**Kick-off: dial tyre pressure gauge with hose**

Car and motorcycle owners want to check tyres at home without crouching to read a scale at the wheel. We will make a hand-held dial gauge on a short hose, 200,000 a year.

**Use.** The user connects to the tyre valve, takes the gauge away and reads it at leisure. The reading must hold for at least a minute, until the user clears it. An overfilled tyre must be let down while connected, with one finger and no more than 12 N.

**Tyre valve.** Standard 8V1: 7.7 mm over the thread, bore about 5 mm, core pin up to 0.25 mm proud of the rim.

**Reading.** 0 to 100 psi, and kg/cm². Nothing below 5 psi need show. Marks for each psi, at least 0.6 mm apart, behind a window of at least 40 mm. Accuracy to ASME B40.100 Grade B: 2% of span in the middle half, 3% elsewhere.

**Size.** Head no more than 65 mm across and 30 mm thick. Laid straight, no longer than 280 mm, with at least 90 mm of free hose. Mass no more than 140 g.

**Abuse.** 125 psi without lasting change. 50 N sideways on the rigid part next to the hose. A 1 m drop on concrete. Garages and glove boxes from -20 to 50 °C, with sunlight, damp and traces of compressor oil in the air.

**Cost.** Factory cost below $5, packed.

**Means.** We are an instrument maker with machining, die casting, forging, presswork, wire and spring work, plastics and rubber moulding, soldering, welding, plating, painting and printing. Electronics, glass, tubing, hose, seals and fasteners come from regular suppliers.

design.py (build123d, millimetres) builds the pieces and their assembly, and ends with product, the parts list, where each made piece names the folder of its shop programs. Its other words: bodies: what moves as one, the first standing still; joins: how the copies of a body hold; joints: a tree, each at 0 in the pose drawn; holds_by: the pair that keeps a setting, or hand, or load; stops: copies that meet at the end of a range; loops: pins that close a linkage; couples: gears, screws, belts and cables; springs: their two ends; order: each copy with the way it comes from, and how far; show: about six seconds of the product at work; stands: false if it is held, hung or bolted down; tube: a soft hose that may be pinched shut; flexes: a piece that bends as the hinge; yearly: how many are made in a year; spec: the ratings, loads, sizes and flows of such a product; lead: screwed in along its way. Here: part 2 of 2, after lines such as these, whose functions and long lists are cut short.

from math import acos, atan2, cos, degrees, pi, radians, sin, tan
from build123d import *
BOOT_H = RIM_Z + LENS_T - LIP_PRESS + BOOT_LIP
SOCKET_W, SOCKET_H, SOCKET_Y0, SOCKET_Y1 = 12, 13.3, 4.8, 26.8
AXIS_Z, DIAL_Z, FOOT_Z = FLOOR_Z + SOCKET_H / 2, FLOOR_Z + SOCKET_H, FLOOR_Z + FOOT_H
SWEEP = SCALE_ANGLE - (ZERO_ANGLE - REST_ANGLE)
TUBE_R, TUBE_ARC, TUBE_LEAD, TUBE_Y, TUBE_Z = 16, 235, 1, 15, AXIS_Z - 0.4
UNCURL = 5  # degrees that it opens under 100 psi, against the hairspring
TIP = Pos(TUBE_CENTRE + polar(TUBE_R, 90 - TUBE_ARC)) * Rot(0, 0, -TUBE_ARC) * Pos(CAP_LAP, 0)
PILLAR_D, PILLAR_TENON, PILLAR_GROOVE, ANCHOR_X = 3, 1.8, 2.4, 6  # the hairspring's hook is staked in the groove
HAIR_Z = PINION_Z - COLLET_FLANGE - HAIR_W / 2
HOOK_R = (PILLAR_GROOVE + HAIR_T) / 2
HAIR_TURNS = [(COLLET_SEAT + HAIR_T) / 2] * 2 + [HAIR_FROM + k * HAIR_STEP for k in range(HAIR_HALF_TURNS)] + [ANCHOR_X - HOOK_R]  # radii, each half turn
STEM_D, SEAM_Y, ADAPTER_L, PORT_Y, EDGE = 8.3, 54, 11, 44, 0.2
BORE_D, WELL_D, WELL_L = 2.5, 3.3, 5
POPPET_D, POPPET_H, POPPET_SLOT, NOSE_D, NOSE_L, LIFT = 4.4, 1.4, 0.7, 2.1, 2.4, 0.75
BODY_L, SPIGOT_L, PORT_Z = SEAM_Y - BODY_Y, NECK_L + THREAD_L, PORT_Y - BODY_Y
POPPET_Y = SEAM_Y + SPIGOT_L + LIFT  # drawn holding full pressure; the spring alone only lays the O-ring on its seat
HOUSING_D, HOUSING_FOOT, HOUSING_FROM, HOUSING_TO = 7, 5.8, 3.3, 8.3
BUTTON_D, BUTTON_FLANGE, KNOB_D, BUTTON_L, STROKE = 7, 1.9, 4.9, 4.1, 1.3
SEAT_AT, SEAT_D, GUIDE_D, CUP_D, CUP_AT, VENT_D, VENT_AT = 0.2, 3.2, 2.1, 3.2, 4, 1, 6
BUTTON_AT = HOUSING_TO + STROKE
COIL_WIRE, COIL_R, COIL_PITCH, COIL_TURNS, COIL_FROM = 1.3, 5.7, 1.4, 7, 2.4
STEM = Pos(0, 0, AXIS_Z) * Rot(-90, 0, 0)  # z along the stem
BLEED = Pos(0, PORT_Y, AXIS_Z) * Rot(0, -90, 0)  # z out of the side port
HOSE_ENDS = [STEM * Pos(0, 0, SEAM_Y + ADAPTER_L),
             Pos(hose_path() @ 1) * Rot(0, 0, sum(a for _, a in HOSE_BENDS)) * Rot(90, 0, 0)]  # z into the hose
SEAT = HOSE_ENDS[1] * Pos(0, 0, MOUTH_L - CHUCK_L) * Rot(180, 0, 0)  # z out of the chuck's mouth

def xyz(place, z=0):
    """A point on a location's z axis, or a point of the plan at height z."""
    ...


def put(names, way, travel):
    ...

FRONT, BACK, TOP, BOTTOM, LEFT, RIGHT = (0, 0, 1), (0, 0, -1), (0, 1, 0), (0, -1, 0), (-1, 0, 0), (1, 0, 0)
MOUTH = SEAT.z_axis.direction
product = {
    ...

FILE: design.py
    "springs": [
        {"copy": "Check spring-1", "from": ["frame", xyz(STEM, SEAM_Y + SPIGOT_L - WELL_L)], "to": ["poppet", xyz(STEM, POPPET_Y)]},
        {"copy": "Bleed spring-1", "from": ["frame", xyz(BLEED, CUP_AT)], "to": ["button", xyz(BLEED, BUTTON_AT)]},
        {"copy": "Hairspring-1", "from": ["pointer", [HAIR_TURNS[0], 0, HAIR_Z]], "to": ["frame", [ANCHOR_X, -HOOK_R, HAIR_Z]]},
    ],

    "order": [
        {"put": ["Socket-1"]},
        put("Bourdon tube-1", RIGHT, 20),
        put("End piece-1", TIP.x_axis.direction, 5),
        {"group": "movement", "steps": [
            {"put": ["Bottom plate-1"]},
            put("Pillar-1, Pillar-2", FRONT, 5),
            {"group": "pinion", "steps": [{"put": ["Collet-1"]}, put("Hairspring-1", BACK, 5), put("Pinion-1", FRONT, 5)]},
            put("@pinion", FRONT, 8),
            {"group": "sector", "steps": [{"put": ["Arbor-1"]}, put("Sector-1", FRONT, 5)]},
            put("@sector", FRONT, 8),
            put("Top plate-1", FRONT, 8)]},
        put("@movement", FRONT, 15),
        put("Movement screw-1, Movement screw-2", FRONT, 8),
        put("Link-1", LEFT, 8),
        put("Link rivet-1", FRONT, 4),
        put("Link rivet-2", BACK, 12),
        {"put": ["Case-1"], "path": [[0, 3.7, 0], [0, 0, -25]]},  # the works are lowered in, and slid up until the socket's square is through the window
        put("Case screw-1, Case screw-2", BACK, 8),
        {"group": "dial", "steps": [{"put": ["Dial-1"]}, put("Stop pin-1", FRONT, 4)]},
        put("@dial", FRONT, 8),
        put("Dial pin-1, Dial pin-2", FRONT, 8),
        {"group": "hand", "steps": [{"put": ["Pointer-1"]}, put("Hub-1", FRONT, 4)]},
        put("@hand", FRONT, 5),  # pressed on at a known pressure, once the loop has set the span; 0.6 psi high, for the check valve
        put("Lens-1", FRONT, 8),
        put("Boot-1", BACK, 30),
        {"group": "stem", "steps": [
            {"put": ["Valve body-1"]},
            put("Socket O-ring-1", BOTTOM, 8),
            put("Stem O-ring-1", TOP, 8),
            {"group": "bleed valve", "steps": [
                {"put": ["Bleed pin-1"]}, put("Bleed O-ring-1", LEFT, 15), put("Bleed housing-1", LEFT, 15),
                put("Bleed spring-1", LEFT, 10), put("Button-1", LEFT, 5)]},
            put("@bleed valve", LEFT, 10)]},
        put("@stem", TOP, 15),
        put("Check spring-1", TOP, 8),
        {"group": "poppet", "steps": [{"put": ["Poppet-1"]}, put("Check O-ring-1", TOP, 3)]},
        put("@poppet", TOP, 5),
        {"group": "hose", "steps": [
            {"put": ["Hose-1"]},
            put("Adapter-1", BOTTOM, 12),
            {"group": "chuck", "steps": [{"put": ["Chuck-1"]}, put("Chuck washer-1", MOUTH, 12), put("Depressor-1", MOUTH, 15)]},
            put("@chuck", MOUTH, 15),
            # each coil passes over its fitting and is screwed on to the swollen hose; twisting it against its winding opens it
            put("Hose coil-1", BOTTOM, 25) | {"lead": COIL_PITCH, "at": xyz(HOSE_ENDS[0])},
            put("Hose coil-2", MOUTH, 35) | {"lead": COIL_PITCH, "at": xyz(HOSE_ENDS[1])}]},
        put("@hose", TOP, 15),
    ],
    "show": [
        {"move": {"check": LIFT}, "seconds": 0.4},
        {"move": {"pressure": 0.8 * UNCURL}, "seconds": 1.8},
        {"move": {"check": 0}, "seconds": 0.8},
        {"move": {"bleed": STROKE}, "seconds": 0.5},
        {"move": {"pressure": 0}, "seconds": 2},
        {"move": {"bleed": 0}, "seconds": 0.5},
    ],
    "stands": False,  # held in the hand
    "spec": {
        "size": [140, 142, BOOT_H], "grams": 116,
        "loads": [{"in": name, "bar": 8.6} for name in ("Bourdon tube-1", "Valve body-1", "Adapter-1", "Hose-1")]
        + [{"joint": "bleed", "newtons": 50}, {"on": "Adapter-1", "newtons": 50, "way": BACK}],
        "work": [{"drive": "pressure", "by": "fluid", "out": "pointer", "travel": SWEEP}],  # at 100 psi
        "flows": [
            {"of": "air", "bar": 6.9, "in": xyz(SEAT, 0), "out": xyz(TIP * Pos(-1, 0), TUBE_Z), "open": {"check": LIFT}, "shut": {"check": 0}},
            {"of": "air", "bar": 6.9, "in": [0, SOCKET_Y1, AXIS_Z], "out": [-VENT_AT, PORT_Y, AXIS_Z - HOUSING_D / 2 + 0.5],
             "open": {"bleed": STROKE}, "shut": {"bleed": 0}}],
    },
}
